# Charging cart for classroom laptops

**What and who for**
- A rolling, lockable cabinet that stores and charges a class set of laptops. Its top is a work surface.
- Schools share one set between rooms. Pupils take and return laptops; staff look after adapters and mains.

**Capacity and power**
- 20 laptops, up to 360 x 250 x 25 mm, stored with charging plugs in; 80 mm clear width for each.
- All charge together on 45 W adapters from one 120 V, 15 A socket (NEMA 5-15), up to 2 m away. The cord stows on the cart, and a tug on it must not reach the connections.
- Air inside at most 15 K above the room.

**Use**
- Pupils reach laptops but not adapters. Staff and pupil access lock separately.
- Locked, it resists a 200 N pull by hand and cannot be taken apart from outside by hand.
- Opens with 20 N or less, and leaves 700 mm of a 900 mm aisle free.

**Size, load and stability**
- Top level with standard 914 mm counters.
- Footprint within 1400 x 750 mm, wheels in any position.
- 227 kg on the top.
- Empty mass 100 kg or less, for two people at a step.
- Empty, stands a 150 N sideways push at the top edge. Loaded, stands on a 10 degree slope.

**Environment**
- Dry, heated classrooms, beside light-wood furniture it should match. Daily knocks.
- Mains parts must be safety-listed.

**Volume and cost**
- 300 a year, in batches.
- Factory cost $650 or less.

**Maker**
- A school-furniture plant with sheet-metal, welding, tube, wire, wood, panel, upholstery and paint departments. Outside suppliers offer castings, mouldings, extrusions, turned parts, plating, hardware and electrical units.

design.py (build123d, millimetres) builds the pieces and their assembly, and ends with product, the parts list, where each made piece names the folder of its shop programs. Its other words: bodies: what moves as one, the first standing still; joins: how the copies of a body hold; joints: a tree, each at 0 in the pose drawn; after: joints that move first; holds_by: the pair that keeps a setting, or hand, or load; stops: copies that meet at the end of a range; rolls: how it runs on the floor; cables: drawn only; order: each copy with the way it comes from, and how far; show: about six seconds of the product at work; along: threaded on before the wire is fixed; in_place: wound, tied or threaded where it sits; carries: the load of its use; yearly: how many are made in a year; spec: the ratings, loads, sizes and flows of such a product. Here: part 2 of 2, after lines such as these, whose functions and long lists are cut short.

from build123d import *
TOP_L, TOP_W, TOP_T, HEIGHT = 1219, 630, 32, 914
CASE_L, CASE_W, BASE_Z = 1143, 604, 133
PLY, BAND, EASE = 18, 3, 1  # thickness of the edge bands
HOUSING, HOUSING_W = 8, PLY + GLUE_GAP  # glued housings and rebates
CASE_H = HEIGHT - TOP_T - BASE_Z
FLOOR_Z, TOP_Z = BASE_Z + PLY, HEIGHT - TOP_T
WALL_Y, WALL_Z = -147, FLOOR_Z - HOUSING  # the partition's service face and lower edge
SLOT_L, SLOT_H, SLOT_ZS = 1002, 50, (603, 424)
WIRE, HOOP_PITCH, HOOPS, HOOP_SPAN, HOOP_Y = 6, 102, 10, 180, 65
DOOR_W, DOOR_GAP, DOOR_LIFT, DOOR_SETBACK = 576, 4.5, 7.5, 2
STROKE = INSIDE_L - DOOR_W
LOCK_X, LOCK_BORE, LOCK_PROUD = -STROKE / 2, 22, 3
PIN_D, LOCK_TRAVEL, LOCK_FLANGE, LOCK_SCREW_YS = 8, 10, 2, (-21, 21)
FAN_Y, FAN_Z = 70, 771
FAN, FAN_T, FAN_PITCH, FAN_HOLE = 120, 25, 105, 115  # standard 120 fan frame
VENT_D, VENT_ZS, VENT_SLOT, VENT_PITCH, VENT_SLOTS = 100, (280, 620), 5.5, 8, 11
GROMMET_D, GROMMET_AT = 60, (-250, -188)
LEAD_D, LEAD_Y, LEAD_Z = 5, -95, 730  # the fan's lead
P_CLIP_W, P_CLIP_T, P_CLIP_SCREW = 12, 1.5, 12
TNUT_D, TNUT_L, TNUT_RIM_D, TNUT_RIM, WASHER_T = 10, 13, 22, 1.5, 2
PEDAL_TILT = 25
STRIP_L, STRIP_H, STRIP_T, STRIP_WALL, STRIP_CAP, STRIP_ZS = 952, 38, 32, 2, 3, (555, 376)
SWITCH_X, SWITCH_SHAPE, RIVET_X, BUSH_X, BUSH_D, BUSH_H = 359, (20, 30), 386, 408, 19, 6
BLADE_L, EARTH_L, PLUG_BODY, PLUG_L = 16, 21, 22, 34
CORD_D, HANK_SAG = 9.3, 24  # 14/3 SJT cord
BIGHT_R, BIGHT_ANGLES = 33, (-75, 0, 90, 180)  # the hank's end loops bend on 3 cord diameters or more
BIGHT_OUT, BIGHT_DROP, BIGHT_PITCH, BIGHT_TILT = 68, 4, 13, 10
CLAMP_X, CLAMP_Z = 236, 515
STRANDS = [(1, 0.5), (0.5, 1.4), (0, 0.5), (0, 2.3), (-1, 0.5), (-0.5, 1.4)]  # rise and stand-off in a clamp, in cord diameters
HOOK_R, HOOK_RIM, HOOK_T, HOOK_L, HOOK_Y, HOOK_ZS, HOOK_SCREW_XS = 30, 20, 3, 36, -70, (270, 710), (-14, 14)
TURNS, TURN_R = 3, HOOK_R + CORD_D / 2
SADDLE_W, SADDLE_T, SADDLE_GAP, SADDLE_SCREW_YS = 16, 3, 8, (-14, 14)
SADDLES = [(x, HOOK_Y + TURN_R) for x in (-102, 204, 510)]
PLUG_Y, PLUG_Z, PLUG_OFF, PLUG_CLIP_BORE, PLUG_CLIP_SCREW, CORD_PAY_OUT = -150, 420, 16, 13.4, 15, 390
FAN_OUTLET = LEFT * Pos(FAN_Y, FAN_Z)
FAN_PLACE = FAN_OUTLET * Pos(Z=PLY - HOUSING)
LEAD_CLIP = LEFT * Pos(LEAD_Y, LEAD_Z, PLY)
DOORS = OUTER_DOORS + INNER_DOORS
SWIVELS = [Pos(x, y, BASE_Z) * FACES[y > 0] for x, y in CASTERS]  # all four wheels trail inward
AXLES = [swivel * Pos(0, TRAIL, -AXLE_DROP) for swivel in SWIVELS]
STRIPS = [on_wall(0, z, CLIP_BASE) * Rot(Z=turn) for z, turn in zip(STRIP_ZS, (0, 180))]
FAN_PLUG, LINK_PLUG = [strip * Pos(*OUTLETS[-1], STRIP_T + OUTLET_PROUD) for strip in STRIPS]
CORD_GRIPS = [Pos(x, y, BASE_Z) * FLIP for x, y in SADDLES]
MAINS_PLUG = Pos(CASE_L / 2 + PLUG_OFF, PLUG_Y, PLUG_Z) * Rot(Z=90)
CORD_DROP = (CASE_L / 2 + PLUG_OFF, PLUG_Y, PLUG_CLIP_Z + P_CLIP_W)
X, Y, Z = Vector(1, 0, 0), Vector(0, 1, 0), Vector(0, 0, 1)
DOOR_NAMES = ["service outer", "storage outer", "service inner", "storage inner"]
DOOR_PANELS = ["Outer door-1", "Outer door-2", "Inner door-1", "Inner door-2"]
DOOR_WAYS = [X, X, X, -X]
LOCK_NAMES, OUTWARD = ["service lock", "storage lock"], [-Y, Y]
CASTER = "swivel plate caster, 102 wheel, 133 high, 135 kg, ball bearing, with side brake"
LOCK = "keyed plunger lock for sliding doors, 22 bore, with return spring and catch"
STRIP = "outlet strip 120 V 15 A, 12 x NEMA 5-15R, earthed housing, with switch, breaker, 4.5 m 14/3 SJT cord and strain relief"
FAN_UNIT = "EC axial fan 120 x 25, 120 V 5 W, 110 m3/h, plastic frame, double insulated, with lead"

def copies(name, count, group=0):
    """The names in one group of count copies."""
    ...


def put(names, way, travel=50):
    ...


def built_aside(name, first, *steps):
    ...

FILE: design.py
def door_steps(i):
    face, (left, right) = i % 2, copies("Door band", 2, i)
    out = OUTWARD[face]
    lock = [put([f"Lock body-{face + 1}", f"Lock plunger-{face + 1}"], -out), put(copies("Lock screw", 2, face), -out)]
    return [put([left], -X), put([right], X), put(copies("Glide", 2, i), -Z), put([f"Pull-{i + 1}"], out),
            *(lock if i < 2 else [put([f"Strike-{face + 1}"], out)])]

def door_copies(i):
    return [DOOR_PANELS[i], *[name for step in door_steps(i) for name in step["put"]]]


def fix_tracks(face):
    lower = [[f"Track-{face + 1}"], copies("Track screw", 4, face)]
    upper = [[f"Upper track-{face + 1}"], copies("Track screw", 2, face + 4), copies("Lift stop", 2, face), copies("Stop screw", 2, face)]
    return [{"put": names, "path": [way * 50, OUTWARD[face] * 100]} for way, steps in ((Z, lower), (-Z, upper)) for names in steps]


def hang_door(i):
    """At mid-stroke its top goes up onto the upper track, and its foot swings in and drops; the swing is drawn straight"""
    name = DOOR_NAMES[i]
    return [built_aside(name, DOOR_PANELS[i], *door_steps(i)),
            {"put": ["@" + name], "path": [DOOR_WAYS[i] * STROKE / 2, Z * (DOOR_LIFT - 1), OUTWARD[i % 2] * 100]}]


def cord_end(place, x, z, way):
    """Where a cord leaves (way 1) or enters (way -1) a fitting along its z axis."""
    return (place * Pos(x, 0, z)).position, place.z_axis.direction * way


def through_clip(place, width, height, way):
    """Where a cord enters and leaves a clip, along (way 1) or against (way -1) its x axis."""
    return [((place * Pos(end * way * width / 2, 0, height)).position, place.x_axis.direction * way) for end in (-1, 1)]


def bight(end, rise):
    """An open loop at the left (end -1) or right (end 1) of the hank; it stands out from the partition and droops."""
    centre = Pos(end * (CLAMP_X + BIGHT_OUT), WALL_Y - CORD_D / 2 - BIGHT_R, CLAMP_Z + rise * BIGHT_PITCH - BIGHT_DROP)
    places = [centre * Rot(Y=end * BIGHT_TILT) * Rot(Z=end * angle) * Pos(Y=-BIGHT_R) for angle in BIGHT_ANGLES[::end]]
    return [(place.position, place.x_axis.direction) for place in places]


def hank():
    """Spare cord coiled through both clamps: each turn runs left along the partition and comes back in front."""
    points = []
    for i, (rise, off) in enumerate(STRANDS):
        way = 1 if i % 2 else -1
        strand = [((way * x, WALL_Y - off * CORD_D, CLAMP_Z + rise * CORD_D - sag), X * way)
                  for x, sag in ((-CLAMP_X, 0), (0, HANK_SAG), (CLAMP_X, 0))]
        points += strand if way > 0 else bight(1, rise) * (i > 0) + strand + bight(-1, rise)
    return points


def wound():
    """The turns of mains cord on the hooks, side by side; the last ends on top of the upper hook."""
    low, high = HOOK_ZS
    lap = [(TURN_R, low, Z), (TURN_R, high, Z), (0, high + TURN_R, -Y), (-TURN_R, high, -Z), (-TURN_R, low, -Z), (0, low - TURN_R, Y)]
    return [((CASE_L / 2 + (turn + 0.6) * CORD_D, HOOK_Y + y, z), way) for turn in range(TURNS) for y, z, way in lap][:-3]


def cord(d, *points, ends_on="case"):
    return {"d": d, "finish": "black rubber", "through": [["case", *point] for point in points[:-1]] + [[ends_on, *points[-1]]]}


def made(folder, material, finish):
    return {"folder": folder, "material": material, "finish": finish}


def bought(name, material, finish, grams, **more):
    return {"bought": name, "material": material, "finish": finish, "grams": grams, **more}


product = {
    "name": "Mobile laptop charging cabinet",
    "yearly": 300,
    "pieces": {
        # A plywood piece's finish is its face veneer, under clear varnish
        "Floor": made("floor", "plywood", "oak"),
        "Fan end": made("fan_end", "plywood", "oak"),
        "Vent end": made("vent_end", "plywood", "oak"),
        "Partition": made("partition", "plywood", "maple"),
        "Shelf": made("shelf", "plywood", "maple"),
        "Cleat": made("cleat", "plywood", "maple"),
        "Slot cover": made("slot_cover", "plywood", "maple"),
        "Rail": made("rail", "oak", "oak"),
        "End band": made("end_band", "oak", "oak"),
        "Long band": made("long_band", "oak", "oak"),
        "Door band": made("door_band", "oak", "oak"),
        "Outer door": made("outer_door", "plywood", "oak"),
        "Inner door": made("inner_door", "plywood", "oak"),
        "Worktop": made("worktop", "MDF", "oak"),  # light oak laminate
        "Track": made("track", "aluminium 6063-T6", "aluminium"),
        "Upper track": made("upper_track", "aluminium 6063-T6", "aluminium"),
        "Hoop": made("hoop", "spring steel", "chrome"),  # hard-drawn wire
        "Pull": made("pull", "steel DC01", "nickel"),
        "Strike": made("strike", "brass C360", "brass"),
        "Cord clamp": made("cord_clamp", "steel DC01", "zinc steel"),
        "Glide": made("glide", "acetal (POM)", "white plastic"),
        "Edging": bought("bumper T-moulding, 32 wide, barbed spine, from the coil", "TPE", "black plastic", 960),
        "Lift stop": bought("screw-on nylon bumper 16 x 4.5, countersunk", "PA6", "white plastic", 1),
        "Vent": bought("round snap-in vent grille, 100 bore, for 18 panels", "ABS", "black plastic", 28),
        "Grommet": bought("snap-in desk grommet, 60 bore, for 18 panels", "ABS", "black plastic", 9),
        "Lock body": bought(LOCK, "zinc", "chrome", 45),
        "Lock plunger": bought(LOCK, "zinc", "chrome", 35),
        "Caster plate": bought(CASTER, "steel", "zinc steel", 220),
        "Caster fork": bought(CASTER, "steel", "zinc steel", 330),
        "Caster wheel": bought(CASTER, "hard rubber", "black rubber", 280),
        "Brake pedal": bought(CASTER, "steel", "zinc steel", 50),
        "Fan frame": bought(FAN_UNIT, "PBT-GF30 V0", "black plastic", 120),
        "Fan rotor": bought(FAN_UNIT, "PBT-GF30 V0", "black plastic", 60),
        "Fan guard": bought("wire finger guard 120", "steel", "chrome", 45),
        "Strip housing": bought(STRIP, "aluminium", "aluminium", 480),
        "Strip outlets": bought(STRIP, "PC V0", "black plastic", 900),
        "Strip switch": bought(STRIP, "PC V0", "#b9959b plastic", 15),
        "Strip clip": bought("latching mounting clip, supplied with the outlet strip", "PA6", "black plastic", 8),
        "Lead clip": bought("P-clip cable clamp, 5 bore", "PA6", "black plastic", 1),
        "Cord grip": bought("two-screw strain relief clamp for 9 to 10 cord", "PA6", "black plastic", 3),
        "Cord hook": bought("screw-on cord wrap hook", "PA6", "black plastic", 25),
        "Plug clip": bought("screw-on spring clip, 14 bore", "PA6", "black plastic", 2, flexible=True),
        # The plugs come moulded on the cords of the strips and the fan; listed apart
        "Plug": bought("moulded plug NEMA 5-15P, 125 V 15 A", "PVC", "black plastic", 35),
        "Dowel": bought("fluted wood dowel 8 x 36", "beech", "beech", 1),
        "Tee nut": bought("pronged tee nut M8 x 13", "steel", "zinc steel", 8,
                          threads=[{"male": False, "d": 8, "pitch": 1.25, "from": [0, 0, 0], "to": [0, 0, -TNUT_L]}]),
        "Caster bolt": {"bought": "ISO4017 M8x20"},
        "Washer": bought("spring lock washer DIN 127 B8", "spring steel", "zinc steel", 2),
        "Fan screw": {"bought": "ISO7045 M4x45"},
        "Fan nut": {"bought": "ISO10511 M4"},
        "Top screw": {"bought": "WOOD 4x40"},
        "Cleat screw": {"bought": "WOOD 3.5x35"},
        "Track screw": {"bought": "WOOD 3x16"},
        "Stop screw": {"bought": "WOOD 3x20"},
        "Cover screw": {"bought": "WOOD 3x20"},
        "Lock screw": {"bought": "WOOD 3x16"},
        "Clip screw": {"bought": "WOOD 3x16"},
        "Clamp screw": {"bought": "TAPPING 4.8x16"},
    },
    "bodies": {
        "case": ["Floor-1"],
        **{name: [copy for copy in door_copies(i) if "plunger" not in copy] for i, name in enumerate(DOOR_NAMES)},
        **{name: [f"Lock plunger-{n}"] for n, name in enumerate(LOCK_NAMES, 1)},
        **{f"fork {n}": [f"Caster fork-{n}"] for n in (1, 2, 3, 4)},
        **{f"wheel {n}": [f"Caster wheel-{n}"] for n in (1, 2, 3, 4)},
        **{f"brake {n}": [f"Brake pedal-{n}"] for n in (1, 2, 3, 4)},
        "rotor": ["Fan rotor-1"],
        "mains plug": ["Plug-3"],
    },

    "joins": [
        *[[panel, end, "glue"] for panel in ("Floor-1", "Partition-1", "Shelf-1") for end in ("Fan end-1", "Vent end-1")],
        ["Partition-1", "Floor-1", "glue"], ["Shelf-1", "Partition-1", "glue"],
        *[[dowel, piece, "glue"] for i, joint in enumerate([("Fan end-1", "Rail-1"), ("Fan end-1", "Rail-2"),
                                                           ("Vent end-1", "Rail-2"), ("Vent end-1", "Rail-1")])
          for dowel in copies("Dowel", 3, i) for piece in joint],
        *[[band, end, "glue"] for band, end in zip(copies("End band", 4), ("Fan end-1", "Vent end-1", "Vent end-1", "Fan end-1"))],
        *[[band, panel, "glue"] for band, panel in zip(copies("Long band", 3), ("Floor-1", "Floor-1", "Shelf-1"))],
        *[[band, door, "glue"] for i, door in enumerate(DOOR_PANELS) for band in copies("Door band", 2, i)],
        ["Edging-1", "Worktop-1", "press"],
        *[[pull, door, "glue"] for pull, door in zip(copies("Pull", 4), DOOR_PANELS)],  # epoxy
        # A glide grips only by its cheeks, for assembly; in use its seat and the track shut it in
        *[[glide, door, "press"] for i, door in enumerate(DOOR_PANELS) for glide in copies("Glide", 2, i)],
        *[[f"Strike-{n}", f"Inner door-{n}", "press"] for n in (1, 2)],
        ["Cleat-1", "Floor-1", "glue"],
        *[[nut, "Floor-1", "press"] for nut in copies("Tee nut", 16)],  # held by prongs
        *[[hoop, "Floor-1", "glue"] for hoop in copies("Hoop", HOOPS)],  # epoxy
        *[[vent, "Vent end-1", "snap"] for vent in copies("Vent", 2)], ["Grommet-1", "Floor-1", "snap"],
        *[[f"Strip housing-{i + 1}", clip, "snap"] for i in (0, 1) for clip in copies("Strip clip", 2, i)],
        *[[f"Plug-{n}", f"Strip outlets-{n}", "press"] for n in (1, 2)],  # held by sprung contacts and pulled by hand
    ],
    "joints": [
        *[{"name": name, "type": "slide", "on": "case", "moves": name, "at": door.position, "axis": way, "range": [0, STROKE]}
          for name, door, way in zip(DOOR_NAMES, DOORS, DOOR_WAYS)],
        *[{"name": name, "type": "slide", "on": DOOR_NAMES[i], "moves": name, "at": (DOORS[i] * Pos(X=LOCK_X)).position,
           "axis": -OUTWARD[i], "range": [0, LOCK_TRAVEL], "after": {"service outer": STROKE} if i == 0 else {},
           "holds_by": [f"Lock body-{i + 1}", f"Lock plunger-{i + 1}"]} for i, name in enumerate(LOCK_NAMES)],
        *[{"name": f"swivel {n}", "type": "hinge", "on": "case", "moves": f"fork {n}", "at": swivel.position, "axis": Z}
          for n, swivel in enumerate(SWIVELS, 1)],
        *[{"name": f"wheel {n}", "type": "hinge", "on": f"fork {n}", "moves": f"wheel {n}", "at": axle.position, "axis": X}
          for n, axle in enumerate(AXLES, 1)],
        *[{"name": f"brake {n}", "type": "hinge", "on": f"fork {n}", "moves": f"brake {n}", "at": axle.position, "axis": axle.x_axis.direction,
           "range": [0, 2 * PEDAL_TILT], "holds_by": [f"Caster fork-{n}", f"Brake pedal-{n}"]} for n, axle in enumerate(AXLES, 1)],
        {"name": "fan", "type": "hinge", "on": "case", "moves": "rotor", "at": FAN_PLACE.position, "axis": X},
        {"name": "mains cord", "type": "cord", "on": "case", "moves": "mains plug", "at": CORD_DROP, "axis": -Z,
         "range": [0, CORD_PAY_OUT], "holds_by": ["Plug clip-1", "Plug-3"]},
    ],
    "stops": [{"joint": name, "at": at, "between": [band, end]} for i, name in enumerate(DOOR_NAMES)
              for at, band, end in zip((0, STROKE) if DOOR_WAYS[i] == X else (STROKE, 0),
                                       copies("Door band", 2, i), ("Fan end-1", "Vent end-1"))],
    "rolls": {"along": -Y, "wheels": [[f"wheel {n}", f"Caster wheel-{n}"] for n in (1, 2, 3, 4)]},

    "cables": [
        # Three-core mains cord of the lower strip: down through the grommet, along the floor's underside, onto the hooks
        cord(CORD_D, cord_end(STRIPS[1], BUSH_X, STRIP_T + BUSH_H, 1), ((-385, -228, 335), (0.5, 0, -0.8)),
             ((*GROMMET_AT, FLOOR_Z + 20), -Z), ((*GROMMET_AT, BASE_Z), -Z), ((-220, -150, BASE_Z - 36), (0.7, 0.7, 0)),
             *[point for grip in CORD_GRIPS for point in through_clip(grip, SADDLE_W, SADDLE_GAP / 2, 1)],
             ((565, SADDLES[0][1], BASE_Z - 8), X), ((600, SADDLES[0][1], BASE_Z + 28), Z), *wound(),
             (CORD_DROP, -Z), cord_end(MAINS_PLUG, 0, PLUG_L, -1), ends_on="mains plug"),
        # Three-core cord of the upper strip, plugged into the lower one, whose breaker limits the whole load
        cord(CORD_D, cord_end(STRIPS[0], BUSH_X, STRIP_T + BUSH_H, 1), ((392, -234, 540), (-0.7, -0.4, -0.5)),
             ((316, -200, 520), (-0.9, 0.5, -0.1)), *hank(),
             ((305, -182, 478), (0.6, -0.2, -0.8)), ((350, -202, 415), (0.5, -0.2, -0.8)),
             ((374, -230, 371), (0.5, -0.7, -0.5)), ((415, -249, 358), (1, 0, 0.3)), cord_end(LINK_PLUG, 0, PLUG_L, -1)),
        # Fan lead, down the corner of the bay and through the upper slot to the upper strip
        cord(LEAD_D, ((FAN_PLACE * Pos(-FAN / 2, LEAD_Z - FAN_Z, FAN_T / 2)).position, -Y),
             *through_clip(LEAD_CLIP, P_CLIP_W, P_CLIP_T + LEAD_D / 2, -1), ((-549, -124, 700), -Z), ((-530, -117, 615), (0.8, 0, -0.6)),
             ((-492, WALL_Y + PLY / 2, SLOT_ZS[0]), -Y), ((-486, -215, 590), (0.1, -1, -0.3)), ((-463, -241, 570), (0.7, 0, -0.7)),
             cord_end(FAN_PLUG, 0, PLUG_L, -1)),
    ],
    "order": [
        {"put": ["Floor-1"]}, put(["Long band-1"], -Y), put(["Long band-2"], Y),
        put(copies("Tee nut", 16), Z), put(["Cleat-1"], -Z), put(copies("Cleat screw", 12), -Z),
        put(["Partition-1"], Z),
        built_aside("shelf", "Shelf-1", put(["Long band-3"], Y)), put(["@shelf"], Y),
        built_aside("left end", "Fan end-1", put(["End band-1"], -Y), put(["End band-4"], Y), put(copies("Dowel", 6), X)),
        built_aside("right end", "Vent end-1", put(["End band-2"], -Y), put(["End band-3"], Y), put(copies("Dowel", 6, 1), -X)),
        put(["@left end"], -X), put(copies("Rail", 2), X), put(["@right end"], X),
        put(copies("Hoop", HOOPS), Z, CASE_H),
        *[put([f"Caster plate-{n}", f"Caster fork-{n}", f"Caster wheel-{n}", f"Brake pedal-{n}"], -Z) for n in (1, 2, 3, 4)],
        put(copies("Washer", 16), -Z, 25), put(copies("Caster bolt", 16), -Z, 25),
        put(copies("Vent", 2), X), put(["Grommet-1"], Z),
        put(["Fan guard-1"], -X), put(copies("Fan screw", 4), -X, 80), put(["Fan frame-1", "Fan rotor-1"], X, 55),
        put(["Fan guard-2"], X, 20), put(copies("Fan nut", 4), X, 20), put(["Lead clip-1"], X), put(["Clamp screw-13"], X),
        put(copies("Slot cover", 2), -Y), put(copies("Cover screw", 14), -Y),
        put(copies("Strip clip", 4), -Y), put(copies("Clip screw", 8), -Y),
        *[put([f"Strip housing-{n}", f"Strip outlets-{n}", f"Strip switch-{n}"], -Y) for n in (1, 2)],
        put(copies("Plug", 2), -Y), put(copies("Cord clamp", 2), -Y), put(copies("Clamp screw", 2, 5), -Y),
        put(copies("Cord grip", 3), -Z), put(copies("Clamp screw", 6), -Z),
        put([*copies("Cord hook", 2), "Plug clip-1"], X), put([f"Clamp screw-{n}" for n in (7, 8, 9, 10, 14)], X), put(["Plug-3"], -Z),
        built_aside("worktop", "Worktop-1", {"put": ["Edging-1"], "in_place": "wound"}),
        put(["@worktop"], Z),
        *[{"put": copies("Top screw", 4, face), "path": [Z * -65, out * 120]} for face, out in enumerate(OUTWARD)],
        *[step for face in (0, 1) for step in (*fix_tracks(face), *hang_door(face + 2), *hang_door(face))],
    ],
    "show": [
        {"move": {"roll": 200, "swivel 3": 180, "swivel 4": -180}, "seconds": 1},
        {"move": {**{f"brake {n}": 2 * PEDAL_TILT for n in (1, 2, 3, 4)}, "mains cord": CORD_PAY_OUT}, "seconds": 0.6},
        {"move": {"service outer": STROKE, "storage outer": STROKE, "fan": 1080}, "seconds": 1.6},
        {"move": {"service lock": LOCK_TRAVEL, "fan": 1440}, "seconds": 0.6},
        {"move": {"service lock": 0, "fan": 1800}, "seconds": 0.6},
        {"move": {"service outer": 0, "storage outer": 0, "fan": 2880}, "seconds": 1.6},
    ],
    "carries": [{"on": ["Worktop-1"], "newtons": 2230}, {"on": ["Shelf-1"], "newtons": 250}, {"on": ["Floor-1"], "newtons": 250}],
    "spec": {"size": [TOP_L, TOP_W, HEIGHT], "volts": 120, "watts": 1440,
             "flows": [{"of": "air", "in": [(CASE_L - PLY) / 2, FAN_Y, z], "out": (FAN_OUTLET * Pos(Z=HOUSING / 2)).position}
                       for z in VENT_ZS],
             "loads": [{"on": "Hoop-5", "newtons": 100, "way": X}, {"on": "Vent-1", "newtons": 100, "way": -X},
                       {"on": "Cord hook-2", "newtons": 50, "way": -Z}, {"on": "Cord grip-3", "newtons": 156, "way": X}],
             "work": [{"drive": "service outer", "by": "finger", "out": "service outer", "travel": 530}]},
}
